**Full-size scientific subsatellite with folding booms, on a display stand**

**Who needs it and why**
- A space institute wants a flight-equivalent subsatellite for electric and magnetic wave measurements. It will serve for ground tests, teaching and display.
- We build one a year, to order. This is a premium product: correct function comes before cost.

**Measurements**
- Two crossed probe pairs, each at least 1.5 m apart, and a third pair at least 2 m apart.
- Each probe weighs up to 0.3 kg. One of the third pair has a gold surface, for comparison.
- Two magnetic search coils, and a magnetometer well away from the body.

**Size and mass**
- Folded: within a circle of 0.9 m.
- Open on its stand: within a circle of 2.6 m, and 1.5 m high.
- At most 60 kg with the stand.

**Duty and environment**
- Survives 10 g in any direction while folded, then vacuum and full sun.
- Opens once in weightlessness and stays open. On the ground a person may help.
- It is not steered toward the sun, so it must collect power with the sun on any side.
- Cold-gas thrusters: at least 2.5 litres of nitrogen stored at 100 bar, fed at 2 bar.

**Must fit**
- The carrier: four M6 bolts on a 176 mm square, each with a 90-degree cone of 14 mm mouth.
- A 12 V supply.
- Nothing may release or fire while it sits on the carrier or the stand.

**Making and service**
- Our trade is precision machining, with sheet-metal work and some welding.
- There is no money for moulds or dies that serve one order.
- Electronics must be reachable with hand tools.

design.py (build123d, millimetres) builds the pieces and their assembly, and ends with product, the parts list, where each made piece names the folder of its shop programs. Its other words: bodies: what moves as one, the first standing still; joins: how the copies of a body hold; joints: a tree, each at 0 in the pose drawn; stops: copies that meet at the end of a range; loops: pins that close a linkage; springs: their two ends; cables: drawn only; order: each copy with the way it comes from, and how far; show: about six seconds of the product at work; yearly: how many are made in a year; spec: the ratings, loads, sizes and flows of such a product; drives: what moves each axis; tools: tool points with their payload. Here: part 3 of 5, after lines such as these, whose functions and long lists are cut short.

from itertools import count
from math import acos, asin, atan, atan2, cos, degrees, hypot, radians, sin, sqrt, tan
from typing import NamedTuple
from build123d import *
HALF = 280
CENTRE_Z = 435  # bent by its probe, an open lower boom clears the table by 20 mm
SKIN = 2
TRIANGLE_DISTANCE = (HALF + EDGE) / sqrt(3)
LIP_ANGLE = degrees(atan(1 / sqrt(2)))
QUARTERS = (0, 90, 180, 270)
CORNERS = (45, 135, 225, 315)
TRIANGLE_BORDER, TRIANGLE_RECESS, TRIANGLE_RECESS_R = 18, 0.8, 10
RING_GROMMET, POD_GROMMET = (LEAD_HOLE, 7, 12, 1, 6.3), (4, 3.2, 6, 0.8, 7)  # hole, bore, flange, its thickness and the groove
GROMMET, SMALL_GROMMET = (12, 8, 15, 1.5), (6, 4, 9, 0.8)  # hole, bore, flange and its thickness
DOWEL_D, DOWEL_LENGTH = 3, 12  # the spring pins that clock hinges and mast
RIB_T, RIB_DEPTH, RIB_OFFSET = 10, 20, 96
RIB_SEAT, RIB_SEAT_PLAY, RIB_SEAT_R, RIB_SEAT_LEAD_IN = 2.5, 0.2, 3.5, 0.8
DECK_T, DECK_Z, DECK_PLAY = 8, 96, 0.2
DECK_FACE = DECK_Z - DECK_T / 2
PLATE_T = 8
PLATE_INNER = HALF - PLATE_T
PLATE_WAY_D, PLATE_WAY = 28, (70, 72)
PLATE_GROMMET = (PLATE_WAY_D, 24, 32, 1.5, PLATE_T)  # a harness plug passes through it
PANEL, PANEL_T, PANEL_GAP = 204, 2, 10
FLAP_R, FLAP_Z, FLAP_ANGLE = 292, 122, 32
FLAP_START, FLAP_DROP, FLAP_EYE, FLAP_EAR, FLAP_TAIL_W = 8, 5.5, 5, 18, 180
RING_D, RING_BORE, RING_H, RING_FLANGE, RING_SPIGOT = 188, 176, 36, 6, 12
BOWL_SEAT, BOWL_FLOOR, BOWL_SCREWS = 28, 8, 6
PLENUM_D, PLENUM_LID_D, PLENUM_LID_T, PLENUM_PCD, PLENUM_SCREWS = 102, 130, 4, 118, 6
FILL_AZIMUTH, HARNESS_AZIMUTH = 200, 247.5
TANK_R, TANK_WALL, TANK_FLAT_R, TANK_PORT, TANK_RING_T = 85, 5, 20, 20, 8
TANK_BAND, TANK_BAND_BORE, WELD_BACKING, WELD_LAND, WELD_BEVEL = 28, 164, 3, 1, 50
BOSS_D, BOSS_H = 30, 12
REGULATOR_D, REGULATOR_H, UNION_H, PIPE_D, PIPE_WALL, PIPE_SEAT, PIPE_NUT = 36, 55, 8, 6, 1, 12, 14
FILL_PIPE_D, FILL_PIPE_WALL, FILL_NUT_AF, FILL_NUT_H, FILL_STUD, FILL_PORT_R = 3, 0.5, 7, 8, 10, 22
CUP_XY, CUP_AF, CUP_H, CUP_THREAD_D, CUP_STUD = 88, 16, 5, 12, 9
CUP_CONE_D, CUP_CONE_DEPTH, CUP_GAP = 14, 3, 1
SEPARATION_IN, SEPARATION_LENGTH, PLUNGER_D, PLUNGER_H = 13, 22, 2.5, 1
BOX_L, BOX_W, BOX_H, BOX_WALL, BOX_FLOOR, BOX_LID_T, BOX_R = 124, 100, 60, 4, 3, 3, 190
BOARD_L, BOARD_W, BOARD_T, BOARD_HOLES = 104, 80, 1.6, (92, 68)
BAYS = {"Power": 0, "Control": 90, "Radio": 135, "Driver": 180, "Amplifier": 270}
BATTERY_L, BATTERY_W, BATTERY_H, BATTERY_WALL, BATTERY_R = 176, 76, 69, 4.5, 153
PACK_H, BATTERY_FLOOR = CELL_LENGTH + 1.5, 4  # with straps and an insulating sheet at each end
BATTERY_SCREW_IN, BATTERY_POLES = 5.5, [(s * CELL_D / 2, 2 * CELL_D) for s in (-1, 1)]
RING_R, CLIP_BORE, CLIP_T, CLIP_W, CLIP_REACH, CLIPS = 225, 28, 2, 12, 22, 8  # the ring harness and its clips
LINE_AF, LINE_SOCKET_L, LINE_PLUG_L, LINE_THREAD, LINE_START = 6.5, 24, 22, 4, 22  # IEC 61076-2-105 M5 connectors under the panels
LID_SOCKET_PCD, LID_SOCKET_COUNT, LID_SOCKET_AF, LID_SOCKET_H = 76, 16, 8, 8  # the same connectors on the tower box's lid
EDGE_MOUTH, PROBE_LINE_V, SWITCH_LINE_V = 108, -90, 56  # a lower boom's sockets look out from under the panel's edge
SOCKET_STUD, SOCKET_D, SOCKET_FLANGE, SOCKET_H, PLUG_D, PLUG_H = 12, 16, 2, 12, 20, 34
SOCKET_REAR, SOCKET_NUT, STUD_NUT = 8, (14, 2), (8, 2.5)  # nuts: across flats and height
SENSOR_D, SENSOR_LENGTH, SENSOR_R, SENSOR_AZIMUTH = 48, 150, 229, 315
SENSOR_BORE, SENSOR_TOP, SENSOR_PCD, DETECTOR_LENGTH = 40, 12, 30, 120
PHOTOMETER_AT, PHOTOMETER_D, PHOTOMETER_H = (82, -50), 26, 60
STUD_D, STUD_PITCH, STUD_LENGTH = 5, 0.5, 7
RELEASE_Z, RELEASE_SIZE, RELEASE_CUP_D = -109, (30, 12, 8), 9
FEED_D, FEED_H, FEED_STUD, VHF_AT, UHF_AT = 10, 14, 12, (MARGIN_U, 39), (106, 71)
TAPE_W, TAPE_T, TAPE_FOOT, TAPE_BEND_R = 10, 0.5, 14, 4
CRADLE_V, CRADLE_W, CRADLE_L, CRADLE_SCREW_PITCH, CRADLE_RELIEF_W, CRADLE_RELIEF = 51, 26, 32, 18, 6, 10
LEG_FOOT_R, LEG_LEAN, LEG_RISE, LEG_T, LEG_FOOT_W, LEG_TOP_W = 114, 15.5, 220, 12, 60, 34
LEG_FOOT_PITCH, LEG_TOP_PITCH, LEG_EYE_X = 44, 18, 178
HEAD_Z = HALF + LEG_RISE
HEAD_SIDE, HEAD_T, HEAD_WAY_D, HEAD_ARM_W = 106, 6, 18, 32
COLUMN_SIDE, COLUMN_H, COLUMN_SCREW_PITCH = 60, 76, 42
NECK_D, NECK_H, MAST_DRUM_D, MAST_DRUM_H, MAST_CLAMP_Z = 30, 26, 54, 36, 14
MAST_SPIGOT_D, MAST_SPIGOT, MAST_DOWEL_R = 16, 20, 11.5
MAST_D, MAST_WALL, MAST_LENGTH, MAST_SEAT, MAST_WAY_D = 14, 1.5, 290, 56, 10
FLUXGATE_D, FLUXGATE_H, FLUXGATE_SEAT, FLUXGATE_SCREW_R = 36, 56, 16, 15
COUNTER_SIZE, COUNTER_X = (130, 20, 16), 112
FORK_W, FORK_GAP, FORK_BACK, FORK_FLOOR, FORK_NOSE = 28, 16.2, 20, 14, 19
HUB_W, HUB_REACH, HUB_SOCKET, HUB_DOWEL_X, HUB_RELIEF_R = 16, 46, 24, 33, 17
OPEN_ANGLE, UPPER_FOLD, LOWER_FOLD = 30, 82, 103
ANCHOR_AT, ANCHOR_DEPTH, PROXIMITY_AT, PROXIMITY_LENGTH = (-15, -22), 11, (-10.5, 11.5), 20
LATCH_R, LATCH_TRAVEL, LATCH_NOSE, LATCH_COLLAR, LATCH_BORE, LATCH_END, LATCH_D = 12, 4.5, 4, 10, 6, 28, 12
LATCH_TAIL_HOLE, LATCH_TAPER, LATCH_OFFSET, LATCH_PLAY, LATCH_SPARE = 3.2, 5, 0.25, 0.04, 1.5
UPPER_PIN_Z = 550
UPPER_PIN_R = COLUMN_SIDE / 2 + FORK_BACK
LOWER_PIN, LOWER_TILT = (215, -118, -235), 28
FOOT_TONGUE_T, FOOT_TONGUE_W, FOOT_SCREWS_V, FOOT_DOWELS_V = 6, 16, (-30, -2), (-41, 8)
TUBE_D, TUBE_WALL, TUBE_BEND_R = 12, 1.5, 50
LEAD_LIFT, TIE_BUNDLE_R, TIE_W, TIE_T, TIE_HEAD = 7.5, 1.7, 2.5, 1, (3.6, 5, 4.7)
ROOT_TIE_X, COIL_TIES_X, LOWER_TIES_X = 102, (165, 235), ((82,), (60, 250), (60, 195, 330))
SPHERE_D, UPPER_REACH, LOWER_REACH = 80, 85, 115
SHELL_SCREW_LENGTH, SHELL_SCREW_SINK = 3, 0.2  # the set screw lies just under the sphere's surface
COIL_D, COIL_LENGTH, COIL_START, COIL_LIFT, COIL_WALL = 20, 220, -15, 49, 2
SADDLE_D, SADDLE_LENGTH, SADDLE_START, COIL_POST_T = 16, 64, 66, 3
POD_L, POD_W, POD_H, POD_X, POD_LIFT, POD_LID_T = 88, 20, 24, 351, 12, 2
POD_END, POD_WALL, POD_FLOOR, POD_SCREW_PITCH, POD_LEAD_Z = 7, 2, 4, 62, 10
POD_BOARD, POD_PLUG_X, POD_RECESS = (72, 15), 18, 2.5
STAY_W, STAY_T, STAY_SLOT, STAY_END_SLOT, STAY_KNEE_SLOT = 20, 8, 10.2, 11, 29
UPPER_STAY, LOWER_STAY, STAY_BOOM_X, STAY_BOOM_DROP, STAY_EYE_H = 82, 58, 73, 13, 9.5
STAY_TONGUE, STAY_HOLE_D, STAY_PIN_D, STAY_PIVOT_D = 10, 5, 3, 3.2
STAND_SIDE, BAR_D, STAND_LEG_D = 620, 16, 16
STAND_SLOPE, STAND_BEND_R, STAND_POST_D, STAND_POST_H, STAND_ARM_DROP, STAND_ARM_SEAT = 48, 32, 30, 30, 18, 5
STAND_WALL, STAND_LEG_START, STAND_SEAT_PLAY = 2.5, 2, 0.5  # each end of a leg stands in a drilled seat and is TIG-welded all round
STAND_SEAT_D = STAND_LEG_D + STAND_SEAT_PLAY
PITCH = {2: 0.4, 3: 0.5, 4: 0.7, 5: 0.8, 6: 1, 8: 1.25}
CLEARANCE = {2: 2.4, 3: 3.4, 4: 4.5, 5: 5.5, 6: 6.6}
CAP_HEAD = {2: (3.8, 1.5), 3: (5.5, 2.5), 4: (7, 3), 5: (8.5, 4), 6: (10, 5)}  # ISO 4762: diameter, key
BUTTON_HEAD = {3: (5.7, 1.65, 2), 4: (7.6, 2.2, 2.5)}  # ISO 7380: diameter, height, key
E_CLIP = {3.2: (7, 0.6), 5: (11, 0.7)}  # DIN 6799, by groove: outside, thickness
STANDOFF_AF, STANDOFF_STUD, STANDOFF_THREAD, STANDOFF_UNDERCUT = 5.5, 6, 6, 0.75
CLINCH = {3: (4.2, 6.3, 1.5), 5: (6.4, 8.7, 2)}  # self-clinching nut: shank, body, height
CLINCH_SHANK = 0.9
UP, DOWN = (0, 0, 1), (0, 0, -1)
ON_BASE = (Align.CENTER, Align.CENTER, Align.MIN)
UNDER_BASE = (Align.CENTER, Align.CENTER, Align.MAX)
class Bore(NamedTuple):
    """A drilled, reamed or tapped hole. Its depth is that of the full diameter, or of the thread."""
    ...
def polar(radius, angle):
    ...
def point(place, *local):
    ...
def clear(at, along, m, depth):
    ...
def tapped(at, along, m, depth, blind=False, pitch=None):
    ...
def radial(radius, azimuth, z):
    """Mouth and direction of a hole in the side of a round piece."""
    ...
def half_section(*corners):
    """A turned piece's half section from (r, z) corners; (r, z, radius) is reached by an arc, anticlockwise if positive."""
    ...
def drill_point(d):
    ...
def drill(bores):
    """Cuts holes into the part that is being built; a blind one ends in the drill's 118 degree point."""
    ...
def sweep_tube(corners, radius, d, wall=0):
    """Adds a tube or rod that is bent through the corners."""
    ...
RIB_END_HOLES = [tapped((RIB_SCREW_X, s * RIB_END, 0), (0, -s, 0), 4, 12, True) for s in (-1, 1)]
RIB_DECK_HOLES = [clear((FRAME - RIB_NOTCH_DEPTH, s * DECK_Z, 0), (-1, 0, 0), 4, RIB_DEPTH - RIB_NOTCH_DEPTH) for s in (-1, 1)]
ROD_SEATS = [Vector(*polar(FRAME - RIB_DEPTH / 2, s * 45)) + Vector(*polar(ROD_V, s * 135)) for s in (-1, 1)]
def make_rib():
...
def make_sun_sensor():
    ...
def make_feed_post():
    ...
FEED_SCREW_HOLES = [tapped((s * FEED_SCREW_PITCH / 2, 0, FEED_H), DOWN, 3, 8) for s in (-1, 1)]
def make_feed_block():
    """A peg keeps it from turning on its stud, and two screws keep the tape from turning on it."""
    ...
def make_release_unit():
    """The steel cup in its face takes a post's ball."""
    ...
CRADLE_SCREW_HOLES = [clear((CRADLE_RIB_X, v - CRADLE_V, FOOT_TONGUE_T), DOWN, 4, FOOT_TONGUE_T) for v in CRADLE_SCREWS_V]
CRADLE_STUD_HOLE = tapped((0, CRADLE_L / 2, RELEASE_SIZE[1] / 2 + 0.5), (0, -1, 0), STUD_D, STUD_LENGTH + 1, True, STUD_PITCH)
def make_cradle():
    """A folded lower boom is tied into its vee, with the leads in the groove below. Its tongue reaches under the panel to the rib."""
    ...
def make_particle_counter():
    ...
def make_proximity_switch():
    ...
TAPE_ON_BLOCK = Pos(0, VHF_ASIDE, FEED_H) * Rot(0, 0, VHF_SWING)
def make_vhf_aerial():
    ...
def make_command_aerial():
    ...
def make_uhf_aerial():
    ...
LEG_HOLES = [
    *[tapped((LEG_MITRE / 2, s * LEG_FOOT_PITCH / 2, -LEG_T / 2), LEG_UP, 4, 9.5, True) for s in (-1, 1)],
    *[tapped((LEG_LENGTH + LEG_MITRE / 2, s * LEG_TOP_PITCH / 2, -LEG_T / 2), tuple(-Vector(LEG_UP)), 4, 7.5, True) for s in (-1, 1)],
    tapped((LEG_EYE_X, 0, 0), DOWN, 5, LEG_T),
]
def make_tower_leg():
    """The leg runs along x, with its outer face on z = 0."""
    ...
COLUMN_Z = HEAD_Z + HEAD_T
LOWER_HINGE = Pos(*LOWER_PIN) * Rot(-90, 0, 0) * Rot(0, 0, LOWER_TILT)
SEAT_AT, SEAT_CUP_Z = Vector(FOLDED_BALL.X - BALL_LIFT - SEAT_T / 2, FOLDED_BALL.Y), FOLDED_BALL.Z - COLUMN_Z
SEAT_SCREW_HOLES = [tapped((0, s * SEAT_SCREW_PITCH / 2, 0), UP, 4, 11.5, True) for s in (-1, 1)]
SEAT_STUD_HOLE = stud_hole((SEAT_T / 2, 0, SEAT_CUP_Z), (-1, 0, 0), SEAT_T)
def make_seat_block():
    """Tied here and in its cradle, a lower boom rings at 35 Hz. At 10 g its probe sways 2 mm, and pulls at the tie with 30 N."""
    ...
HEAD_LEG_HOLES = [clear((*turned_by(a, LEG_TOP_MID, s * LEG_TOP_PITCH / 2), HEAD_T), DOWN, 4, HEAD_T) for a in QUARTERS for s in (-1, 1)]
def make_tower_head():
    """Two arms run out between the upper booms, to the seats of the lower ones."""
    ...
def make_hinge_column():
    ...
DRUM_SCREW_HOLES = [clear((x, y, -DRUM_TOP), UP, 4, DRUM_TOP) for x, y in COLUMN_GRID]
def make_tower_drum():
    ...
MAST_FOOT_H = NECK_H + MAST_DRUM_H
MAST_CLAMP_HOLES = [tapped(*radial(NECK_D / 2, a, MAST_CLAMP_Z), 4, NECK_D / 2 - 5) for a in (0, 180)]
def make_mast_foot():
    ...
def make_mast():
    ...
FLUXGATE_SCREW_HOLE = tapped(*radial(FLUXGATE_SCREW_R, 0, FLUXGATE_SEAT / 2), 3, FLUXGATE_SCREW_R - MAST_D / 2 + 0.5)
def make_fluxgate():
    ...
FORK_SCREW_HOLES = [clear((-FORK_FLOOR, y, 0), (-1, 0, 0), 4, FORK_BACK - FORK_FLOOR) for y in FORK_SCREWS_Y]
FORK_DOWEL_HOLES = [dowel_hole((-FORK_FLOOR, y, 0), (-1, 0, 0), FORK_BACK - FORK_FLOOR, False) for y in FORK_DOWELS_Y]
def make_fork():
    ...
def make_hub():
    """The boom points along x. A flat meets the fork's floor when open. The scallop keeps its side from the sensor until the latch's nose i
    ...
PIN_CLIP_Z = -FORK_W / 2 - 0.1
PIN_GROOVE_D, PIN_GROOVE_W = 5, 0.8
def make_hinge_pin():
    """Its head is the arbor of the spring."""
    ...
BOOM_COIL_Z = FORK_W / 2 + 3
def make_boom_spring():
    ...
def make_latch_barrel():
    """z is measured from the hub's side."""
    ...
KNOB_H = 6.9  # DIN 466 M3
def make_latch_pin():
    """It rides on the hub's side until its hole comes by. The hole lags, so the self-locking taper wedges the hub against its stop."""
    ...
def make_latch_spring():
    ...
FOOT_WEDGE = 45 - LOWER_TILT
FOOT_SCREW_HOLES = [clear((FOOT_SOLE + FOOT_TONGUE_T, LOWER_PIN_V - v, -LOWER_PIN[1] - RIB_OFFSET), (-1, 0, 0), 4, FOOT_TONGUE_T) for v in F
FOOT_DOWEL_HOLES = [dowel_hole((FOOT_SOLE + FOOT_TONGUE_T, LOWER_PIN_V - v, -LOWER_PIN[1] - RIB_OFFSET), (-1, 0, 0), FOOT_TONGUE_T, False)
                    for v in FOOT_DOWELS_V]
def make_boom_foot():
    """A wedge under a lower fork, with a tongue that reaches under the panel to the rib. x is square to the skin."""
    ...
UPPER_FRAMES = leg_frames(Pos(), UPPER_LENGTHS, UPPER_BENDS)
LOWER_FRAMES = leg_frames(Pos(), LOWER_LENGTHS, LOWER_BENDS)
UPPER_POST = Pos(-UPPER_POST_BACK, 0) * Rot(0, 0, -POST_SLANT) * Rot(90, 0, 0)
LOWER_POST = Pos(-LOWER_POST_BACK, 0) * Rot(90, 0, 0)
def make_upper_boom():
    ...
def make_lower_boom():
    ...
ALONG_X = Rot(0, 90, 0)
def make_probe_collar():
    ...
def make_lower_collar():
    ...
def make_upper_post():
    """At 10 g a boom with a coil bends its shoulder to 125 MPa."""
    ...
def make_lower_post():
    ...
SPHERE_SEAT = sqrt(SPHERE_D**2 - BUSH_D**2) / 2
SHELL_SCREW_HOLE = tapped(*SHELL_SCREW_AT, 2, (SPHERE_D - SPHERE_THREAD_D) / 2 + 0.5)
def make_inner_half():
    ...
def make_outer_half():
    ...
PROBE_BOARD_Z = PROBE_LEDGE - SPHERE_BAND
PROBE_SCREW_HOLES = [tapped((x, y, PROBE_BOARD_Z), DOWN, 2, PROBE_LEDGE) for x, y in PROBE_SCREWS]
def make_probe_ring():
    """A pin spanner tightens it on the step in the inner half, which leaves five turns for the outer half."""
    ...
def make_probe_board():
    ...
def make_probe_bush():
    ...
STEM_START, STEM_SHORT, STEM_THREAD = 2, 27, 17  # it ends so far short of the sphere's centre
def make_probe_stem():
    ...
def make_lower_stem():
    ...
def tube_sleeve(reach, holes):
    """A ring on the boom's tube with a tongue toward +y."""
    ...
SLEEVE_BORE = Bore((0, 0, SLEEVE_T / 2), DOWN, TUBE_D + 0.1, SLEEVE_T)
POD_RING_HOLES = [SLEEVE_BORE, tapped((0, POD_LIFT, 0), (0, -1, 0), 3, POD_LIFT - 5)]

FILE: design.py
def make_pod_ring():
    return tube_sleeve(POD_LIFT, POD_RING_HOLES)


POD_SCREWS = [(s * POD_SCREW_PITCH / 2, 0) for s in (-1, 1)]
POD_LID_HOLES = [clear((s * (POD_L - POD_END) / 2, 0, 0), DOWN, 3, POD_LID_T) for s in (-1, 1)]
POD_HOLES = [
    *[clear((x, y, POD_FLOOR), DOWN, 3, POD_FLOOR) for x, y in POD_SCREWS],
    *[tapped((b.at[0], 0, POD_H), DOWN, 3, 7, True) for b in POD_LID_HOLES],
    *[Bore((s * POD_L / 2, 0, POD_LEAD_Z), (-s, 0, 0), POD_GROMMET[0], POD_END) for s in (-1, 1)],
]


def make_pod():
    with BuildPart() as pod:
        with BuildSketch():
            RectangleRounded(POD_L, POD_W, 2)
        extrude(amount=POD_H)
        with BuildSketch(Plane.XY.offset(POD_FLOOR)):
            RectangleRounded(POD_L - 2 * POD_END, POD_W - 2 * POD_WALL, 3.5)
        extrude(amount=POD_H, mode=Mode.SUBTRACT)
        with BuildSketch(Plane.XY.offset(POD_FLOOR)):
            RectangleRounded(POD_SCREW_PITCH - 8, POD_W - 2 * POD_WALL, 3.5)
        extrude(amount=-POD_RECESS, mode=Mode.SUBTRACT)  # room under the board
        drill(POD_HOLES)
    return pod.part


def make_pod_lid():
    return flat_plate(POD_L, POD_W, POD_LID_T, 2, POD_LID_HOLES)


def make_pod_board():
    return bare_board(RectangleRounded(*POD_BOARD, 3), POD_SCREWS, 3.2)


# Stays: a link runs along x from one pivot to the other, and the pivots along y.
# They fold with the boom and steady it sideways; the latch bears its weight.

STAY_COLLAR_HOLES = [SLEEVE_BORE, Bore((STAY_TONGUE / 2, STAY_BOOM_DROP, 0), (-1, 0, 0), STAY_PIVOT_D, STAY_TONGUE)]


def make_stay_collar():
    return tube_sleeve(STAY_BOOM_DROP + 4.5, STAY_COLLAR_HOLES)


STAY_EYE_HOLE = Bore((0, -STAY_TONGUE / 2, STAY_EYE_H), (0, 1, 0), STAY_PIVOT_D, STAY_TONGUE)
STAY_EYE_STUD = 11


def make_stay_eye():
    with BuildPart() as eye:
        revolve(half_section((0, -STAY_EYE_STUD), *threaded_end(5, PITCH[5], STAY_EYE_STUD, -1)[::-1], (STAY_TONGUE / 2, 0),
                             (STAY_TONGUE / 2, STAY_EYE_H + 4.5), (0, STAY_EYE_H + 4.5)), Axis.Z)
        drill([STAY_EYE_HOLE])
    return eye.part


STAY_END_HOLE = Bore((0, STAY_W / 2, 0), (0, -1, 0), STAY_PIN_D, STAY_W)
UPPER_STAY_HOLES = [
    STAY_END_HOLE,
    Bore((UPPER_STAY, STAY_W / 2, 0), (0, -1, 0), STAY_PIN_D, STAY_W),
    *[Bore((x, 0, STAY_T / 2), DOWN, STAY_HOLE_D, STAY_T) for x in (22, 46)],
]
LOWER_STAY_HOLES = [STAY_END_HOLE, Bore((LOWER_STAY, STAY_TONGUE / 2, 0), (0, -1, 0), STAY_PIVOT_D, STAY_TONGUE),
                    Bore((22, 0, STAY_T / 2), DOWN, STAY_HOLE_D, STAY_T)]


def stay(length, forked, holes):
    with BuildPart() as link:
        with BuildSketch():
            with Locations((length / 2, 0)):
                RectangleRounded(length + STAY_T, STAY_W, 2)
            RectangleRounded(2 * STAY_END_SLOT, STAY_SLOT, 2.2, mode=Mode.SUBTRACT)
            if forked:
                with Locations((length, 0)):
                    RectangleRounded(2 * STAY_KNEE_SLOT, STAY_SLOT, 2.2, mode=Mode.SUBTRACT)
            else:
                with Locations(*[(length, s * (STAY_TONGUE + STAY_W) / 2) for s in (-1, 1)]):
                    RectangleRounded(2 * STAY_KNEE_SLOT, STAY_W, 2.2, mode=Mode.SUBTRACT)
        extrude(amount=STAY_T / 2, both=True)
        drill(holes)
    return link.part


def make_upper_stay():
    return stay(UPPER_STAY, True, UPPER_STAY_HOLES)


def make_lower_stay():
    return stay(LOWER_STAY, False, LOWER_STAY_HOLES)


# Stand

STAND_SEAT_SINK = drill_point(STAND_SEAT_PLAY)  # a leg's rim stops this far down the cone of its seat
BAR_SEAT_DEPTH = BAR_D / 2 - STAND_LEG_START - STAND_SEAT_SINK
BAR_LEG_HOLE = Bore((0, *polar(BAR_D / 2, STAND_SLOPE)), (0, *polar(-1, STAND_SLOPE)), STAND_SEAT_D, BAR_SEAT_DEPTH, True)


def make_stand_bar():
    """It runs along x; the middle of the stand lies toward +y."""
    with BuildPart() as bar:
        with BuildSketch(Plane.YZ):
            Circle(BAR_D / 2)
            Circle(BAR_D / 2 - STAND_WALL, mode=Mode.SUBTRACT)
        extrude(amount=STAND_SIDE / 2 + BAR_D, both=True)
        for s in (-1, 1):
            split(bisect_by=Plane((s * STAND_SIDE / 2, 0, 0), z_dir=(s, 1, 0)), keep=Keep.BOTTOM)
        drill([BAR_LEG_HOLE])
    return bar.part


STAND_RISE = CENTRE_Z - HALF - STAND_ARM_DROP - BAR_D / 2
STAND_REACH = STAND_SIDE / 2 - CUP_R - STAND_POST_D / 2 + STAND_ARM_SEAT
STAND_LEG_CORNERS = [Vector(0, *polar(STAND_LEG_START, STAND_SLOPE)), Vector(0, STAND_RISE / tan(radians(STAND_SLOPE)), STAND_RISE),
                     Vector(0, STAND_REACH, STAND_RISE)]


def make_stand_leg():
    with BuildPart() as leg:
        sweep_tube(STAND_LEG_CORNERS, STAND_BEND_R, STAND_LEG_D, STAND_WALL)
    return leg.part


STAND_POST_HOLES = [Bore(*radial(STAND_POST_D / 2, 0, -STAND_ARM_DROP), STAND_SEAT_D, STAND_ARM_SEAT - STAND_SEAT_SINK, True)]


def make_stand_post():
    """Like the carrier's, its cone lies in a separation cup, and its shoulder presses the switch beside it. z = 0 is the base plate."""
    hole, rim, shoulder, reach = CLEARANCE[6] / 2, STAND_POST_D / 2, -CUP_H - CUP_GAP, CUP_CONE_DEPTH - 0.5
    with BuildPart() as post:
        revolve(half_section((hole, -STAND_POST_H), (rim, -STAND_POST_H), (rim, shoulder), (CUP_CONE_D / 2 + CUP_GAP, shoulder),
                             (CUP_CONE_D / 2 - reach, reach - CUP_H), (hole, reach - CUP_H)), Axis.Z)
        drill(STAND_POST_HOLES)
    return post.part


# Standard parts


def make_cap_screw(m, length):
    head, key = CAP_HEAD[m]
    with BuildPart() as screw:
        Cylinder(m / 2, length, align=UNDER_BASE)
        Cylinder(head / 2, m, align=ON_BASE)
        with BuildSketch(Plane.XY.offset(m)):
            RegularPolygon(key / 2, 6, major_radius=False)
        extrude(amount=-0.55 * m, mode=Mode.SUBTRACT)
    return screw.part

def make_set_screw(m, length, key):
    with BuildPart() as screw:
        Cylinder(m / 2, length, align=UNDER_BASE)
        with BuildSketch():
            RegularPolygon(key / 2, 6, major_radius=False)
        extrude(amount=-length / 2, mode=Mode.SUBTRACT)
    return screw.part


def make_button_screw(m, length):
    head, height, key = BUTTON_HEAD[m]
    with BuildPart() as screw:
        revolve(half_section((0, -length), (m / 2, -length), (m / 2, 0), (head / 2, 0), (head / 2, 0.15 * height), (0.6 * key, height, 0.6 * head),
                             (0, height)), Axis.Z)
        with BuildSketch(Plane.XY.offset(height)):
            RegularPolygon(key / 2, 6, major_radius=False)
        extrude(amount=-0.7 * height, mode=Mode.SUBTRACT)
    return screw.part


def make_standoff():
    with BuildPart() as standoff:
        Cylinder(0.59 * STANDOFF_AF, PANEL_GAP, align=ON_BASE)
        chamfer(standoff.edges().filter_by(GeomType.CIRCLE), 0.08 * STANDOFF_AF)
        with BuildSketch():
            RegularPolygon(STANDOFF_AF / 2, 6, major_radius=False, rotation=30)
        extrude(amount=PANEL_GAP, mode=Mode.INTERSECT)
        with Locations((0, 0, PANEL_GAP)):
            Cylinder(1.5, STANDOFF_THREAD, align=UNDER_BASE, mode=Mode.SUBTRACT)
        Cylinder(1.5 - 0.65 * PITCH[3], STANDOFF_UNDERCUT, align=UNDER_BASE)
        with Locations((0, 0, -STANDOFF_UNDERCUT)):
            Cylinder(1.5, STANDOFF_STUD - STANDOFF_UNDERCUT, align=UNDER_BASE)
        chamfer(standoff.edges().group_by(Axis.Z)[0], 0.6 * PITCH[3])
    return standoff.part


def make_spring_pin(d, length):
    """ISO 8752, as it sits in its drilled hole."""
    with BuildPart() as pin:
        Cylinder(d / 2, length, align=ON_BASE)
        chamfer(pin.edges().filter_by(GeomType.CIRCLE), d / 10)
        Hole(0.3 * d)
        Box(d, 0.12 * d, length, align=(Align.MIN, Align.CENTER, Align.MIN), mode=Mode.SUBTRACT)
    return pin.part


def make_thin_nut(m, across_flats, height):
    with BuildPart() as nut:
        with BuildSketch():
            RegularPolygon(across_flats / 2, 6, major_radius=False)
            Circle(m / 2, mode=Mode.SUBTRACT)
        extrude(amount=height)
    return nut.part


def make_clinch_nut(m):
    shank, body, height = CLINCH[m]
    with BuildPart() as nut:
        Cylinder(body / 2, height, align=ON_BASE)
        Cylinder(shank / 2, CLINCH_SHANK, align=UNDER_BASE)
        Hole(m / 2)
    return nut.part


def make_cable_tie():
    """It is drawn round the tube and a pair of leads, which lies toward +y."""
    slant = degrees(asin((TUBE_D / 2 - TIE_BUNDLE_R) / LEAD_LIFT))
    with BuildPart() as tie:
        with BuildSketch():
            for strap, mode in ((TIE_T, Mode.ADD), (0, Mode.SUBTRACT)):
                big, small = TUBE_D / 2 + strap, TIE_BUNDLE_R + strap
                low, high = ([Vector(0, y) + Vector(*polar(r, a)) for a in (slant, 180 - slant)] for r, y in ((big, 0), (small, LEAD_LIFT)))
                with BuildLine():
                    ThreePointArc(low[1], (0, -big), low[0])
                    Line(low[0], high[0])
                    ThreePointArc(high[0], (0, LEAD_LIFT + small), high[1])
                    Line(high[1], low[1])
                make_face(mode=mode)
        extrude(amount=TIE_W / 2, both=True)
        with Locations((TUBE_D / 2 + TIE_T / 4, 0, 0)):
            Box(*TIE_HEAD, align=(Align.MIN, Align.CENTER, Align.CENTER))
    return tie.part


def make_e_clip(groove):
    outside, thickness = E_CLIP[groove]
    with BuildPart() as clip:
        with BuildSketch():
            Circle(outside / 2)
            Circle(groove / 2, mode=Mode.SUBTRACT)
            Rectangle(outside, 0.85 * groove, align=(Align.MIN, Align.CENTER), mode=Mode.SUBTRACT)
        extrude(amount=thickness)
    return clip.part


def make_grommet(hole, bore, flange, thickness, groove=SKIN):
    with BuildPart() as grommet:
        with Locations((0, 0, thickness / 2), (0, 0, -groove - thickness / 2)):
            Cylinder(flange / 2, thickness)
        fillet(grommet.edges().filter_by(GeomType.CIRCLE), 0.4 * thickness)
        Cylinder(hole / 2, groove, align=UNDER_BASE)
        Hole(bore / 2)
    return grommet.part


def make_knurled_nut():
    with BuildPart() as nut:
        revolve(half_section((1.5, 0), (3, 0), (3, KNOB_H - 3), (6, KNOB_H - 3), (6, KNOB_H), (1.5, KNOB_H)), Axis.Z)
    return nut.part


# Places

BODY = Pos(0, 0, CENTRE_Z)
FLIP = Rot(180, 0, 0)


def side(azimuth):
    return BODY * Rot(0, 0, azimuth)


def face(azimuth, elevation, distance=HALF):
    """A frame on the skin: x level, y up the face, z outward."""
    return side(azimuth) * Rot(0, -elevation, 0) * Plane.YZ.offset(distance).location


def seats(places, bores, stack=0):
    return [place * b.seat(stack) for place in places for b in bores]


def offset(places, *shifts):
    return [place * shift for place in places for shift in shifts]


def stay_knee(foot, head):
    span = head - foot
    lean = degrees(acos((LOWER_STAY**2 + span.length**2 - UPPER_STAY**2) / (2 * LOWER_STAY * span.length)))
    return foot + span.normalized().rotate(Axis.Y, lean) * LOWER_STAY


def link_frame(start, end):
    return Plane(start, x_dir=end - start, z_dir=(end - start).cross(Vector(0, 1, 0))).location


SIDES = [side(a) for a in QUARTERS]
RIBS = offset(SIDES, *[Pos(0, s * RIB_OFFSET, 0) * Rot(90, 0, 0) for s in (-1, 1)])
LOWER_DECK, UPPER_DECK = BODY * Pos(0, 0, -DECK_FACE - DECK_T), BODY * Pos(0, 0, DECK_FACE)
BASE_PLATE, TOP_PLATE = BODY * Pos(0, 0, -HALF), BODY * Pos(0, 0, PLATE_INNER)
BELT_FACES, UPPER_FACES, LOWER_FACES = ([face(a, e) for a in QUARTERS] for e in (0, 45, -45))
CORNER_FACES = [face(a, 0) for a in CORNERS]
PANEL_FACES = [*BELT_FACES, *offset(CORNER_FACES, Rot(0, 0, 90)), *UPPER_FACES, *LOWER_FACES]
CELL_LIFT = Pos(0, 0, PANEL_GAP + PANEL_T)
UPPER_TRIANGLES = [face(a, LIP_ANGLE, TRIANGLE_DISTANCE) for a in CORNERS]
LOWER_TRIANGLES = [face(a, -LIP_ANGLE, TRIANGLE_DISTANCE) * Rot(0, 0, 180) for a in CORNERS]
SOCKET_PLATE, SENSOR_PLATE = LOWER_TRIANGLES[2:]
TEST_SOCKETS = seats([SOCKET_PLATE], TEST_SOCKET_HOLES, -TRIANGLE_RECESS)
SUN_SENSORS = [SOCKET_PLATE * SUN_SENSOR_HOLES[0].seat(), SENSOR_PLATE * SUN_SENSOR_HOLES[1].seat()]
FLAPS = offset(SIDES, Pos(FLAP_R, 0, FLAP_Z) * Rot(0, -FLAP_ANGLE, 0))
FLAP_PINS = offset(FLAPS, Rot(-90, 0, 0))
BOWL = BASE_PLATE * Pos(0, 0, -RING_H)
PLENUM_LID = BOWL * Pos(0, 0, -BOWL_SEAT)
REGULATOR = PLENUM_LID * Pos(0, 0, PLENUM_LID_T) * Rot(0, 0, FILL_AZIMUTH)
FILL_VALVE = BOWL * Plane(FILL_HOLE.at, x_dir=DOWN, z_dir=-Vector(FILL_HOLE.along)).location
TANK_RING = BODY * Pos(0, 0, -DECK_FACE)
TANK_ENDS = [TANK_RING * Pos(0, 0, TANK_RING_T / 2) * turn * Pos(0, 0, TANK_BAND / 2) for turn in (Pos(), FLIP)]
TANK_BOSSES = offset(TANK_ENDS, Pos(0, 0, TANK_DEPTH + TANK_WALL))
PRESSURE_SENSOR, UNION = offset(TANK_BOSSES, Pos(0, 0, BOSS_H))
BOXES = {**{name: side(a) * Pos(BOX_R, 0, -DECK_FACE) for name, a in BAYS.items()}, "Tower": BODY * Pos(0, 0, HALF)}
BOX_LIDS = offset(BOXES.values(), Pos(0, 0, BOX_H + BOX_LID_T))
BOX_SOCKETS = seats(BOX_LIDS[:-1], BOX_SOCKET_HOLES) + seats(BOX_LIDS[-1:], [TOWER_SOCKET_HOLE])
LID_SOCKETS = seats(BOX_LIDS[-1:], LID_SOCKET_HOLES)
COAX_SOCKET = BOX_SOCKETS[2 * list(BOXES).index("Radio")]
PLAIN_SOCKETS = [place for place in BOX_SOCKETS if place is not COAX_SOCKET]
ON_STANDOFFS = Pos(0, 0, BOX_FLOOR + PANEL_GAP)
BATTERIES = [side(a) * Pos(BATTERY_R, 0, DECK_FACE + DECK_T) for a in BATTERY_SIDES]
BATTERY_LIDS = offset(BATTERIES, Pos(0, 0, BATTERY_H + SKIN))
MAGNET = UPPER_DECK * Pos(0, 0, DECK_T)
SENSOR = side(SENSOR_AZIMUTH) * Pos(SENSOR_R, 0, -DECK_FACE - DECK_T)
PHOTOMETER = BODY * Pos(*PHOTOMETER_AT, HALF)
CUPS = [side(a) * Pos(CUP_R, 0, -HALF) for a in CORNERS]
SEPARATION_SWITCHES = [side(a) * Pos(CUP_R - SEPARATION_IN, 0, -HALF - CUP_H - CUP_GAP) for a in SEPARATION_AZIMUTHS]
HARNESS_CLIPS = [side(a) * Pos(RING_R + CLIP_REACH, 0, DECK_FACE) * FLIP for a in CLIP_AZIMUTHS]
FEED_BLOCKS = offset(UPPER_FACES, Pos(*VHF_AT) * Rot(0, 0, -90))
UHF_POSTS = offset(SIDES, Pos(*UHF_AT, -HALF) * FLIP)
TOWER_LEGS = offset(SIDES, Pos(LEG_FOOT_R, 0, HALF) * Rot(0, -90 - LEG_LEAN, 0) * FLIP)
TOWER_HEAD, COLUMN = BODY * Pos(0, 0, HEAD_Z), BODY * Pos(0, 0, COLUMN_Z)
COUNTER = TOWER_LEGS[2] * Pos(COUNTER_X, 0, -LEG_T) * FLIP
CRADLES = offset(BELT_FACES[::2], Pos(LOWER_PIN[1], CRADLE_V))
SEAT_BLOCKS = offset(SIDES[::2], Pos(SEAT_AT.X, SEAT_AT.Y, COLUMN_Z))

# Nylon ties of 200 N or more pull each boom and flap onto its seat, and the release unit there melts the tie. The ties are gone once it has opened.
BELT_RELEASES = offset(BELT_FACES, Pos(0, RELEASE_Z))  # for the posts of the upper booms
CRADLE_RELEASES = offset(CRADLES, Pos(CRADLE_STUD_HOLE.at) * Rot(-90, 0, 0))  # for the middles of the lower booms
FLAP_RELEASES = offset(UPPER_FACES, Pos(FLAP_RELEASE_AT) * Rot(0, 0, 90))  # a flap's tie also holds the long aerial beside it, looped by its eye
SEAT_RELEASES = offset(SEAT_BLOCKS, Pos(SEAT_STUD_HOLE.at) * Plane.YZ.location)  # for the posts of the lower booms
RELEASES = BELT_RELEASES + CRADLE_RELEASES + FLAP_RELEASES + SEAT_RELEASES

# Whatever comes off the body's outside has a connector under a panel. Its socket passes through the skin's grommet and is bonded beside it.
PANEL_LINES, FLAP_LINES, CRADLE_LINES = PANEL_FACES, offset(UPPER_FACES, Rot(0, 0, 270)), offset(BELT_FACES[::2], Rot(0, 0, 180))
PROBE_LINES, SWITCH_LINES = (offset(LOWER_FACES[::2], Pos(LINE_START + LINE_SOCKET_L - EDGE_MOUTH, v) * Rot(0, 0, 180)) for v in (PROBE_LINE_V, SWITCH_LINE_V))
LINES = PANEL_LINES + FLAP_LINES + CRADLE_LINES + PROBE_LINES + SWITCH_LINES
LINE_SOCKETS = offset(LINES, Pos(LINE_START, 0, LINE_AF / 2) * ALONG_X)

MAST_FOOT = COLUMN * Pos(0, 0, COLUMN_H)
MAST = MAST_FOOT * Pos(0, 0, MAST_FOOT_H - MAST_SEAT)
UPPER_HINGE = Pos(UPPER_PIN_R, 0, UPPER_PIN_Z) * Rot(90, 0, 0)
UPPER_HINGES = offset(SIDES, UPPER_HINGE)
LOWER_HINGES = offset(SIDES[::2], LOWER_HINGE)
HINGES = UPPER_HINGES + LOWER_HINGES
BOOMS = offset(HINGES, Rot(0, 0, OPEN_ANGLE))
BOOM_FEET = offset(LOWER_HINGES, Rot(0, 0, FOOT_WEDGE))
LATCHES = offset(HINGES, Pos(LATCH_R, 0, -HUB_W / 2) * FLIP)
BOOM_ENDS = offset(BOOMS[:4], UPPER_FRAMES[-1]) + offset(BOOMS[4:], LOWER_FRAMES[-1])
COLLARS = offset(BOOM_ENDS, ALONG_X)
PROBES = offset(COLLARS[:4], Pos(0, 0, UPPER_REACH)) + offset(COLLARS[4:], Pos(0, 0, LOWER_REACH))
GILT = 5  # the left lower ball
COIL_BOOMS = (0, 2)
COIL_MOUNTS = [BOOMS[k] * UPPER_FRAMES[1] * ALONG_X for k in COIL_BOOMS]
COILS = offset(COIL_MOUNTS, Pos(0, COIL_LIFT, COIL_START))
PODS = [BOOMS[k] * Pos(POD_X, POD_LIFT) * Rot(-90, 0, 0) for k in COIL_BOOMS]
POD_LIDS = offset(PODS, Pos(0, 0, POD_H + POD_LID_T))
STAY_FOOT = point(BODY.inverse() * TOWER_LEGS[0], LEG_EYE_X, 0, STAY_EYE_H)
STAY_HEAD = point(UPPER_HINGE * Rot(0, 0, OPEN_ANGLE), STAY_BOOM_X, -STAY_BOOM_DROP, 0)
STAY_KNEE = stay_knee(STAY_FOOT, STAY_HEAD)
LOWER_STAYS = offset(SIDES, link_frame(STAY_FOOT, STAY_KNEE))
UPPER_STAYS = offset(SIDES, link_frame(STAY_HEAD, STAY_KNEE))
KNEES = offset(UPPER_STAYS, Pos(UPPER_STAY, 0, 0) * Rot(90, 0, 0))
STAND_BARS = [Rot(0, 0, a + 90) * Pos(0, -STAND_SIDE / 2, BAR_D / 2) for a in CORNERS]
FLUXGATE = MAST * Pos(0, 0, MAST_LENGTH - FLUXGATE_SEAT)

AT = {
    "Stand bar": STAND_BARS,
    "Stand leg": STAND_BARS,
    "Stand post": CUPS,
    "Stand screw": offset(CUPS, Pos(0, 0, -STAND_POST_H) * FLIP),
    "Base plate": [BASE_PLATE],
    "Base ring": [BASE_PLATE],
    "Load cylinder": [BASE_PLATE * Pos(0, 0, PLATE_T) * Rot(0, 0, CORNERS[0])],
    "Ring grommet": seats([BASE_PLATE], RING_HOLES[-1:]),
    "Base ring screw": seats([BASE_PLATE], RING_FLANGE_HOLES),
    "Separation cup": CUPS,
    "Separation switch": SEPARATION_SWITCHES,
    "Lower deck": [LOWER_DECK],
    "Tank ring": [TANK_RING],
    "Tank half": offset(TANK_ENDS, Pos(0, 0, TANK_DEPTH) * FLIP),
    "Tank boss": TANK_BOSSES,
    "Pressure sensor": [PRESSURE_SENSOR],
    "Regulator": [REGULATOR],
    "Tank screw": seats([TANK_RING], TANK_RING_HOLES),
    "Valve bowl": [BOWL],
    "Plenum lid": [PLENUM_LID],
    "Plenum seal": [PLENUM_LID * Pos(0, 0, SEAL_Z)],
    "Plenum screw": seats([PLENUM_LID], PLENUM_LID_SCREW_HOLES),
    "Pipe union": [UNION],
    "Gas pipe": [REGULATOR * Pos(0, 0, REGULATOR_H + PIPE_NUT - PIPE_SEAT) * Rot(0, 0, -FILL_AZIMUTH)],
    "Fill pipe": [REGULATOR * Pos(FILL_PORT_R, 0, FILL_PORT_Z) * ALONG_X],
    "Thruster valve": seats([BOWL], VALVE_HOLES),
    "Fill valve": [FILL_VALVE],
    "Bowl screw": seats([BASE_PLATE], RING_BOWL_HOLES),
    "Sensor housing": [SENSOR],
    "Plasma detector": [SENSOR * Pos(0, 0, -SENSOR_TOP)],
    "Sensor cover": [SENSOR * Pos(0, 0, -SENSOR_LENGTH)],
    "Sensor screw": seats([SENSOR], SENSOR_HOLES[:3], DECK_T),
    "Box": list(BOXES.values()),
    "Board standoff": offset(BOXES.values(), *[Pos(x, y, BOX_FLOOR) for x, y in BOARD_GRID]),
    **{f"{name} board": [BOXES[name] * ON_STANDOFFS] for name in BAYS},
    "Amplifier board": offset([BOXES["Amplifier"], BOXES["Tower"]], ON_STANDOFFS),
    "Board screw": offset(BOXES.values(), *[ON_STANDOFFS * Pos(x, y, BOARD_T) for x, y in BOARD_GRID]),
    "Box lid": BOX_LIDS[:-1],
    "Tower lid": BOX_LIDS[-1:],
    "Lid socket": LID_SOCKETS,
    "Lid socket nut": offset(LID_SOCKETS, Pos(0, 0, -BOX_LID_T) * FLIP),
    "Lid plug": offset(LID_SOCKETS, Pos(0, 0, LID_SOCKET_H)),
    "Box lid screw": seats(BOX_LIDS, BOX_LID_SCREW_HOLES),
    "Box socket": PLAIN_SOCKETS,
    "Coax socket": [COAX_SOCKET],
    "Socket nut": offset(BOX_SOCKETS, Pos(0, 0, -BOX_LID_T) * FLIP) + offset(TEST_SOCKETS, Pos(0, 0, -TRIANGLE_FLOOR) * FLIP),
    "Harness plug": offset(PLAIN_SOCKETS, Pos(0, 0, SOCKET_FLANGE)),
    "Coax plug": [COAX_SOCKET * Pos(0, 0, SOCKET_FLANGE)],
    "Harness clip": HARNESS_CLIPS,
    "Clip screw": offset(HARNESS_CLIPS, Pos(0, 0, CLIP_T)),
    "Rib": RIBS,
    "Rib screw": seats(RIBS, RIB_END_HOLES, PLATE_T - RIB_SEAT),
    "Deck screw": seats(RIBS, RIB_DECK_HOLES),
    "Damping rod": offset(SIDES, *[Rot(90, 0, 0) * Pos(p) for p in ROD_SEATS]),
    "Upper deck": [UPPER_DECK],
    "Battery case": BATTERIES,
    "Battery pack": offset(BATTERIES, Pos(0, 0, BATTERY_FLOOR)),
    "Battery lid": BATTERY_LIDS,
    "Battery lid screw": seats(BATTERY_LIDS, BATTERY_LID_SCREW_HOLES),
    "Battery screw": seats(BATTERIES, BATTERY_FOOT_HOLES, DECK_T),
    "Magnet": [MAGNET],
    "Magnet holder": [MAGNET],
    "Holder screw": seats([MAGNET], HOLDER_HOLES),
    "Top plate": [TOP_PLATE],
    "Plate grommet": [TOP_PLATE * Pos(*PLATE_WAY, PLATE_T)],
    "Photometer": [PHOTOMETER],
    "Particle counter": [COUNTER],
    "Tower leg": TOWER_LEGS,
    "Leg screw": seats(TOWER_LEGS, LEG_HOLES[:2], PLATE_T),
    "Tower head": [TOWER_HEAD],
    "Head screw": seats([TOWER_HEAD], HEAD_LEG_HOLES),
    "Seat block": SEAT_BLOCKS,
    "Seat screw": seats(SEAT_BLOCKS, SEAT_SCREW_HOLES, HEAD_T),
    "Hinge column": [COLUMN],
    "Tower drum": [TOWER_HEAD],
    "Column screw": seats([TOWER_HEAD], DRUM_SCREW_HOLES),
    "Mast foot": [MAST_FOOT],
    "Mast": [MAST],
    "Mast screw": [MAST_FOOT * hole.seat(stack) for hole, stack in zip(MAST_CLAMP_HOLES, (0, 10 - (NECK_D - MAST_D) / 2))],  # key and clamp
    "Mast dowel": [MAST_FOOT * Pos(0, MAST_DOWEL_R, -DOWEL_LENGTH / 2)],
    "Fluxgate": [FLUXGATE],
    "Fluxgate screw": seats([FLUXGATE], [FLUXGATE_SCREW_HOLE]),
    "Belt skin": BELT_FACES,
    "Corner skin": PANEL_FACES[4:8],
    "Upper skin": UPPER_FACES,
    "Lower skin": LOWER_FACES,
    "Lip nut": seats(PANEL_FACES[4:12], [b.reversed for b in LIP_HOLES]),
    "Lower lip nut": seats(LOWER_FACES, [b.reversed for b in LOWER_LIP_HOLES]),
    "Sun sensor nut": seats(LOWER_FACES[-1:], [b.reversed for b in LIP_STUD_HOLES]),
    "Stud nut": offset(BELT_RELEASES + FLAP_RELEASES + FEED_BLOCKS, Pos(0, 0, -SKIN) * FLIP) + offset(UHF_POSTS, Pos(0, 0, -PLATE_T) * FLIP),
    "Panel standoff": offset(PANEL_FACES, *[Pos(p) for p in PANEL_GRID]),
    "Grommet": PANEL_FACES,
    "Small grommet": offset(BATTERY_LIDS, *[Pos(p) for p in BATTERY_POLES]),
    "Line socket": LINE_SOCKETS,
    "Line plug": offset(LINE_SOCKETS, Pos(0, 0, LINE_SOCKET_L)),
    "Triangle": UPPER_TRIANGLES,
    "Lower triangle": LOWER_TRIANGLES[:2],
    "Socket plate": [SOCKET_PLATE],
    "Sensor plate": [SENSOR_PLATE],
    "Triangle screw": seats(UPPER_TRIANGLES, TRIANGLE_HOLES) + seats(LOWER_TRIANGLES, LOWER_TRIANGLE_HOLES),
    "Test socket": TEST_SOCKETS[:-1],
    "Safety socket": TEST_SOCKETS[-1:],
    "Safety plug": [TEST_SOCKETS[-1] * Pos(0, 0, SOCKET_FLANGE)],
    "Gilt sun sensor": SUN_SENSORS[:1],
    "Sun sensor": SUN_SENSORS[1:],
    "Release unit": RELEASES,
    "Cradle": CRADLES,
    "Cradle screw": seats(CRADLES, CRADLE_SCREW_HOLES),
    "Panel plate": offset(PANEL_FACES, CELL_LIFT),
    "Belt cells": offset(BELT_FACES + CORNER_FACES + LOWER_FACES, CELL_LIFT),
    "Upper cells": offset(UPPER_FACES, CELL_LIFT) + offset(FLAPS, Pos(FLAP_START + PANEL / 2, 0, -FLAP_DROP - PANEL_T) * FLIP * Rot(0, 0, -90)),
    "Panel screw": seats(offset(PANEL_FACES, CELL_LIFT), PANEL_HOLES[:4]),
    "Hinge strip": BELT_FACES,
    "Strip screw": seats(BELT_FACES, STRIP_SCREW_HOLES),
    "Flap": FLAPS,
    "Flap spring": offset(FLAP_PINS, Pos(0, 0, -FLAP_COIL.height / 2)),
    "Flap pin": FLAP_PINS,
    "Flap clip": offset(FLAP_PINS, Pos(0, 0, FLAP_CLIP_Z), FLIP * Pos(0, 0, FLAP_CLIP_Z)),
    "Feed block": FEED_BLOCKS,
    "Feed post": UHF_POSTS,
    "VHF aerial": offset(FEED_BLOCKS[:3], TAPE_ON_BLOCK),
    "Command aerial": [FEED_BLOCKS[3] * TAPE_ON_BLOCK],
    "UHF aerial": offset(UHF_POSTS, Pos(0, 0, FEED_H)),
    "Aerial screw": seats(FEED_BLOCKS, FEED_SCREW_HOLES, TAPE_T) + offset(UHF_POSTS, Pos(0, 0, FEED_H + TAPE_T)),
    "Boom foot": BOOM_FEET,
    "Foot screw": seats(BOOM_FEET, FOOT_SCREW_HOLES),
    "Foot dowel": seats(BOOM_FEET, FOOT_DOWEL_HOLES, -FOOT_TONGUE_T - SKIN - DOWEL_LENGTH / 2),
    "Fork": HINGES,
    "Fork dowel": seats(HINGES, FORK_DOWEL_HOLES, -DOWEL_LENGTH),
    "Fork screw": seats(HINGES, FORK_SCREW_HOLES),
    "Anchor dowel": offset(HINGES, Pos(*ANCHOR_AT, FORK_W / 2 - ANCHOR_DEPTH)),
    "Hinge switch": offset(HINGES, Pos(*PROXIMITY_AT, -HUB_W / 2 - 0.5) * FLIP),
    "Hinge pin": HINGES,
    "Hinge clip": offset(HINGES, Pos(0, 0, PIN_CLIP_Z) * FLIP),
    "Boom spring": offset(HINGES, Pos(0, 0, BOOM_COIL_Z)),
    "Latch barrel": LATCHES,
    "Latch pin": LATCHES,
    "Latch spring": offset(LATCHES, Pos(0, 0, LATCH_COLLAR)),
    "Latch knob": offset(LATCHES, Pos(0, 0, LATCH_END + LATCH_SPARE)),
    "Hub": BOOMS,
    "Hub dowel": offset(BOOMS, Pos(HUB_DOWEL_X, 0, -HUB_W / 2)),
    "Upper boom": BOOMS[:4],
    "Lower boom": BOOMS[4:],
    "Root tie": offset(BOOMS[:4], Pos(ROOT_TIE_X, 0, 0) * Rot(-90, 0, 0) * ALONG_X),
    "Coil lead tie": [BOOMS[k] * Pos(x, 0, 0) * ALONG_X for k in COIL_BOOMS for x in COIL_TIES_X],
    "Probe lead tie": offset(BOOMS[4:], *[f * Pos(x, 0, 0) * FLIP * ALONG_X for f, xs in zip(LOWER_FRAMES, LOWER_TIES_X) for x in xs]),
    "Probe collar": COLLARS[:4],
    "Lower collar": COLLARS[4:],
    "Upper post": offset(BOOM_ENDS[:4], UPPER_POST),
    "Lower post": offset(BOOM_ENDS[4:], LOWER_POST),
    "Probe stem": offset(COLLARS[:4], Pos(0, 0, STEM_START)),
    "Lower stem": offset(COLLARS[4:], Pos(0, 0, STEM_START)),
    "Probe bush": offset(PROBES, Pos(0, 0, -SPHERE_SEAT)),
    "Inner half": offset(PROBES[:GILT], FLIP),
    "Outer half": PROBES[:GILT],

    "Gilt inner half": [PROBES[GILT] * FLIP],
    "Gilt outer half": [PROBES[GILT]],
    "Probe ring": PROBES,
    "Probe board": offset(PROBES, Pos(0, 0, PROBE_BOARD_Z + BOARD_T) * FLIP),
    "Probe screw": seats(PROBES, PROBE_SCREW_HOLES, BOARD_T),
    "Shell screw": seats(PROBES, [SHELL_SCREW_HOLE], -SHELL_SCREW_SINK),
    "Coil saddle": offset(COIL_MOUNTS, Pos(0, 0, SADDLE_START)),
    "Coil post": offset(COIL_MOUNTS, Pos(0, 0, SADDLE_START - COIL_POST_T), Pos(0, 0, SADDLE_START + SADDLE_LENGTH)),
    "Coil sleeve": COILS,
    "Coil core": COILS,
    "Pod ring": [BOOMS[k] * Pos(POD_X + x, 0, 0) * ALONG_X for k in COIL_BOOMS for x, _ in POD_SCREWS],
    "Pod": PODS,
    "Pod grommet": seats(PODS, POD_HOLES[-2:]),
    "Pod board": offset(PODS, Pos(0, 0, POD_FLOOR)),
    "Pod screw": seats(PODS, POD_HOLES[:2], BOARD_T),
    "Pod lid": POD_LIDS,
    "Pod lid screw": seats(POD_LIDS, POD_LID_HOLES),
    "Stay collar": offset(BOOMS[:4], Pos(STAY_BOOM_X, 0, 0) * FLIP * ALONG_X),
    "Stay eye": offset(TOWER_LEGS, Pos(LEG_EYE_X, 0, 0)),
    "Lower stay": LOWER_STAYS,
    "Upper stay": UPPER_STAYS,
    "Stay dowel": offset(LOWER_STAYS + UPPER_STAYS, Rot(90, 0, 0) * Pos(0, 0, -STAY_W / 2)) + offset(KNEES, Pos(0, 0, -STAY_W / 2)),
}


def copies(name, piece):
    return [place * piece for place in AT[name]]


if __name__ == "__main__":
    inner_half, outer_half = make_inner_half(), make_outer_half()
    assembly = Compound(children=[
        *copies("Stand bar", make_stand_bar()),  # Stand bar
        *copies("Stand leg", make_stand_leg()),  # Stand leg
        *copies("Stand post", make_stand_post()),  # Stand post
        *copies("Stand screw", make_cap_screw(6, 35)),  # Stand screw
        *copies("Base plate", make_base_plate()),  # Base plate
        *copies("Base ring", make_base_ring()),  # Base ring
        *copies("Load cylinder", make_load_cylinder()),  # Load cylinder
        *copies("Ring grommet", make_grommet(*RING_GROMMET)),  # Ring grommet
        *copies("Base ring screw", make_cap_screw(5, 25)),  # Base ring screw
        *copies("Separation cup", make_separation_cup()),  # Separation cup
        *copies("Separation switch", make_separation_switch()),  # Separation switch
        *copies("Lower deck", make_lower_deck()),  # Lower deck
        *copies("Tank ring", make_tank_ring()),  # Tank ring
        *copies("Tank half", make_tank_half()),  # Tank half
        *copies("Tank boss", make_tank_boss()),  # Tank boss
        *copies("Pressure sensor", make_pressure_sensor()),  # Pressure sensor
        *copies("Regulator", make_regulator()),  # Regulator
        *copies("Tank screw", make_cap_screw(5, 25)),  # Tank screw
        *copies("Valve bowl", make_valve_bowl()),  # Valve bowl
        *copies("Plenum lid", make_plenum_lid()),  # Plenum lid
        *copies("Plenum seal", make_plenum_seal()),  # Plenum seal
        *copies("Plenum screw", make_cap_screw(4, 10)),  # Plenum screw
        *copies("Pipe union", make_pipe_union()),  # Pipe union
        *copies("Gas pipe", make_gas_pipe()),  # Gas pipe
        *copies("Fill pipe", make_fill_pipe()),  # Fill pipe
        *copies("Thruster valve", make_thruster_valve()),  # Thruster valve
        *copies("Fill valve", make_fill_valve()),  # Fill valve
        *copies("Bowl screw", make_button_screw(4, 12)),  # Bowl screw
        *copies("Sensor housing", make_sensor_housing()),  # Sensor housing
        *copies("Plasma detector", make_plasma_detector()),  # Plasma detector
        *copies("Sensor cover", make_sensor_cover()),  # Sensor cover
        *copies("Sensor screw", make_cap_screw(4, 16)),  # Sensor screw
        *copies("Box", make_box()),  # Box
        *copies("Board standoff", make_standoff()),  # Board standoff
        *copies("Power board", make_box_board()),  # Power board
        *copies("Control board", make_box_board()),  # Control board
        *copies("Radio board", make_box_board()),  # Radio board
        *copies("Driver board", make_box_board()),  # Driver board
        *copies("Amplifier board", make_box_board()),  # Amplifier board
        *copies("Board screw", make_button_screw(3, 6)),  # Board screw
        *copies("Box lid", make_box_lid()),  # Box lid
        *copies("Tower lid", make_tower_lid()),  # Tower lid
        *copies("Lid socket", make_lid_socket()),  # Lid socket
        *copies("Lid socket nut", make_thin_nut(STUD_D, *STUD_NUT)),  # Lid socket nut
        *copies("Lid plug", make_line_plug()),  # Lid plug
        *copies("Box lid screw", make_cap_screw(3, 8)),  # Box lid screw
        *copies("Box socket", make_socket()),  # Box socket
        *copies("Coax socket", make_socket()),  # Coax socket
        *copies("Socket nut", make_thin_nut(SOCKET_STUD, *SOCKET_NUT)),  # Socket nut
        *copies("Harness plug", make_plug()),  # Harness plug
        *copies("Coax plug", make_plug()),  # Coax plug
        *copies("Harness clip", make_harness_clip()),  # Harness clip
        *copies("Clip screw", make_cap_screw(4, 8)),  # Clip screw
        *copies("Rib", make_rib()),  # Rib
        *copies("Rib screw", make_cap_screw(4, 16)),  # Rib screw
        *copies("Deck screw", make_cap_screw(4, 25)),  # Deck screw
        *copies("Damping rod", make_damping_rod()),  # Damping rod
        *copies("Upper deck", make_upper_deck()),  # Upper deck
        *copies("Battery case", make_battery_case()),  # Battery case
        *copies("Battery pack", make_battery_pack()),  # Battery pack
        *copies("Battery lid", make_battery_lid()),  # Battery lid
        *copies("Battery lid screw", make_cap_screw(3, 8)),  # Battery lid screw
        *copies("Battery screw", make_cap_screw(4, 16)),  # Battery screw
        *copies("Magnet", make_magnet()),  # Magnet
        *copies("Magnet holder", make_magnet_holder()),  # Magnet holder
        *copies("Holder screw", make_cap_screw(4, 12)),  # Holder screw
        *copies("Top plate", make_top_plate()),  # Top plate
        *copies("Plate grommet", make_grommet(*PLATE_GROMMET)),  # Plate grommet
        *copies("Photometer", make_photometer()),  # Photometer
        *copies("Particle counter", make_particle_counter()),  # Particle counter
        *copies("Tower leg", make_tower_leg()),  # Tower leg
        *copies("Leg screw", make_cap_screw(4, 16)),  # Leg screw
        *copies("Tower head", make_tower_head()),  # Tower head
        *copies("Head screw", make_cap_screw(4, 12)),  # Head screw
        *copies("Seat block", make_seat_block()),  # Seat block
        *copies("Seat screw", make_cap_screw(4, 16)),  # Seat screw
        *copies("Hinge column", make_hinge_column()),  # Hinge column
        *copies("Tower drum", make_tower_drum()),  # Tower drum
        *copies("Column screw", make_cap_screw(4, 20)),  # Column screw
        *copies("Mast foot", make_mast_foot()),  # Mast foot
        *copies("Mast", make_mast()),  # Mast
        *copies("Mast screw", make_cap_screw(4, 10)),  # Mast screw
        *copies("Mast dowel", make_spring_pin(DOWEL_D, DOWEL_LENGTH)),  # Mast dowel
        *copies("Fluxgate", make_fluxgate()),  # Fluxgate
        *copies("Fluxgate screw", make_cap_screw(3, 10)),  # Fluxgate screw
        *copies("Belt skin", make_belt_skin()),  # Belt skin
        *copies("Corner skin", make_corner_skin()),  # Corner skin
        *copies("Upper skin", make_upper_skin()),  # Upper skin
        *copies("Lower skin", make_lower_skin()),  # Lower skin
        *copies("Lip nut", make_clinch_nut(3)),  # Lip nut
        *copies("Lower lip nut", make_clinch_nut(3)),  # Lower lip nut
        *copies("Sun sensor nut", make_clinch_nut(STUD_D)),  # Sun sensor nut
        *copies("Stud nut", make_thin_nut(STUD_D, *STUD_NUT)),  # Stud nut
        *copies("Panel standoff", make_standoff()),  # Panel standoff
        *copies("Grommet", make_grommet(*GROMMET)),  # Grommet
        *copies("Small grommet", make_grommet(*SMALL_GROMMET)),  # Small grommet
        *copies("Line socket", make_line_socket()),  # Line socket
        *copies("Line plug", make_line_plug()),  # Line plug
        *copies("Triangle", make_triangle()),  # Triangle
        *copies("Lower triangle", make_lower_triangle()),  # Lower triangle
        *copies("Socket plate", make_socket_plate()),  # Socket plate
        *copies("Sensor plate", make_sensor_plate()),  # Sensor plate
        *copies("Triangle screw", make_button_screw(3, 6)),  # Triangle screw
        *copies("Test socket", make_socket()),  # Test socket
        *copies("Safety socket", make_socket()),  # Safety socket
        *copies("Safety plug", make_safety_plug()),  # Safety plug
        *copies("Gilt sun sensor", make_sun_sensor()),  # Gilt sun sensor
        *copies("Sun sensor", make_sun_sensor()),  # Sun sensor
        *copies("Release unit", make_release_unit()),  # Release unit
        *copies("Cradle", make_cradle()),  # Cradle
        *copies("Cradle screw", make_button_screw(4, 16)),  # Cradle screw
        *copies("Panel plate", make_panel_plate()),  # Panel plate
        *copies("Belt cells", make_belt_cells()),  # Belt cells
        *copies("Upper cells", make_upper_cells()),  # Upper cells
        *copies("Panel screw", make_button_screw(3, 6)),  # Panel screw
        *copies("Hinge strip", make_hinge_strip()),  # Hinge strip
        *copies("Strip screw", make_button_screw(4, 12)),  # Strip screw
        *copies("Flap", make_flap()),  # Flap
        *copies("Flap spring", make_flap_spring()),  # Flap spring
        *copies("Flap pin", make_flap_pin()),  # Flap pin
        *copies("Flap clip", make_e_clip(FLAP_GROOVE_D)),  # Flap clip
        *copies("Feed block", make_feed_block()),  # Feed block
        *copies("Feed post", make_feed_post()),  # Feed post
        *copies("VHF aerial", make_vhf_aerial()),  # VHF aerial
        *copies("Command aerial", make_command_aerial()),  # Command aerial
        *copies("UHF aerial", make_uhf_aerial()),  # UHF aerial
        *copies("Aerial screw", make_button_screw(3, 6)),  # Aerial screw
        *copies("Boom foot", make_boom_foot()),  # Boom foot
        *copies("Foot screw", make_button_screw(4, 16)),  # Foot screw
        *copies("Foot dowel", make_spring_pin(DOWEL_D, DOWEL_LENGTH)),  # Foot dowel
        *copies("Fork", make_fork()),  # Fork
        *copies("Fork dowel", make_spring_pin(DOWEL_D, DOWEL_LENGTH)),  # Fork dowel
        *copies("Fork screw", make_cap_screw(4, 16)),  # Fork screw
        *copies("Anchor dowel", make_spring_pin(4, 40)),  # Anchor dowel
        *copies("Hinge switch", make_proximity_switch()),  # Hinge switch
        *copies("Hinge pin", make_hinge_pin()),  # Hinge pin
        *copies("Hinge clip", make_e_clip(PIN_GROOVE_D)),  # Hinge clip
        *copies("Boom spring", make_boom_spring()),  # Boom spring
        *copies("Latch barrel", make_latch_barrel()),  # Latch barrel
        *copies("Latch pin", make_latch_pin()),  # Latch pin
        *copies("Latch spring", make_latch_spring()),  # Latch spring
        *copies("Latch knob", make_knurled_nut()),  # Latch knob
        *copies("Hub", make_hub()),  # Hub
        *copies("Hub dowel", make_spring_pin(3, 30)),  # Hub dowel
        *copies("Upper boom", make_upper_boom()),  # Upper boom
        *copies("Lower boom", make_lower_boom()),  # Lower boom
        *copies("Root tie", make_cable_tie()),  # Root tie
        *copies("Coil lead tie", make_cable_tie()),  # Coil lead tie
        *copies("Probe lead tie", make_cable_tie()),  # Probe lead tie
        *copies("Probe collar", make_probe_collar()),  # Probe collar
        *copies("Lower collar", make_lower_collar()),  # Lower collar
        *copies("Upper post", make_upper_post()),  # Upper post
        *copies("Lower post", make_lower_post()),  # Lower post
        *copies("Probe stem", make_probe_stem()),  # Probe stem
        *copies("Lower stem", make_lower_stem()),  # Lower stem
        *copies("Probe bush", make_probe_bush()),  # Probe bush
        *copies("Inner half", inner_half),  # Inner half
        *copies("Outer half", outer_half),  # Outer half
        *copies("Gilt inner half", inner_half),  # Gilt inner half
        *copies("Gilt outer half", outer_half),  # Gilt outer half
        *copies("Probe ring", make_probe_ring()),  # Probe ring
        *copies("Probe board", make_probe_board()),  # Probe board
        *copies("Probe screw", make_cap_screw(2, 6)),  # Probe screw
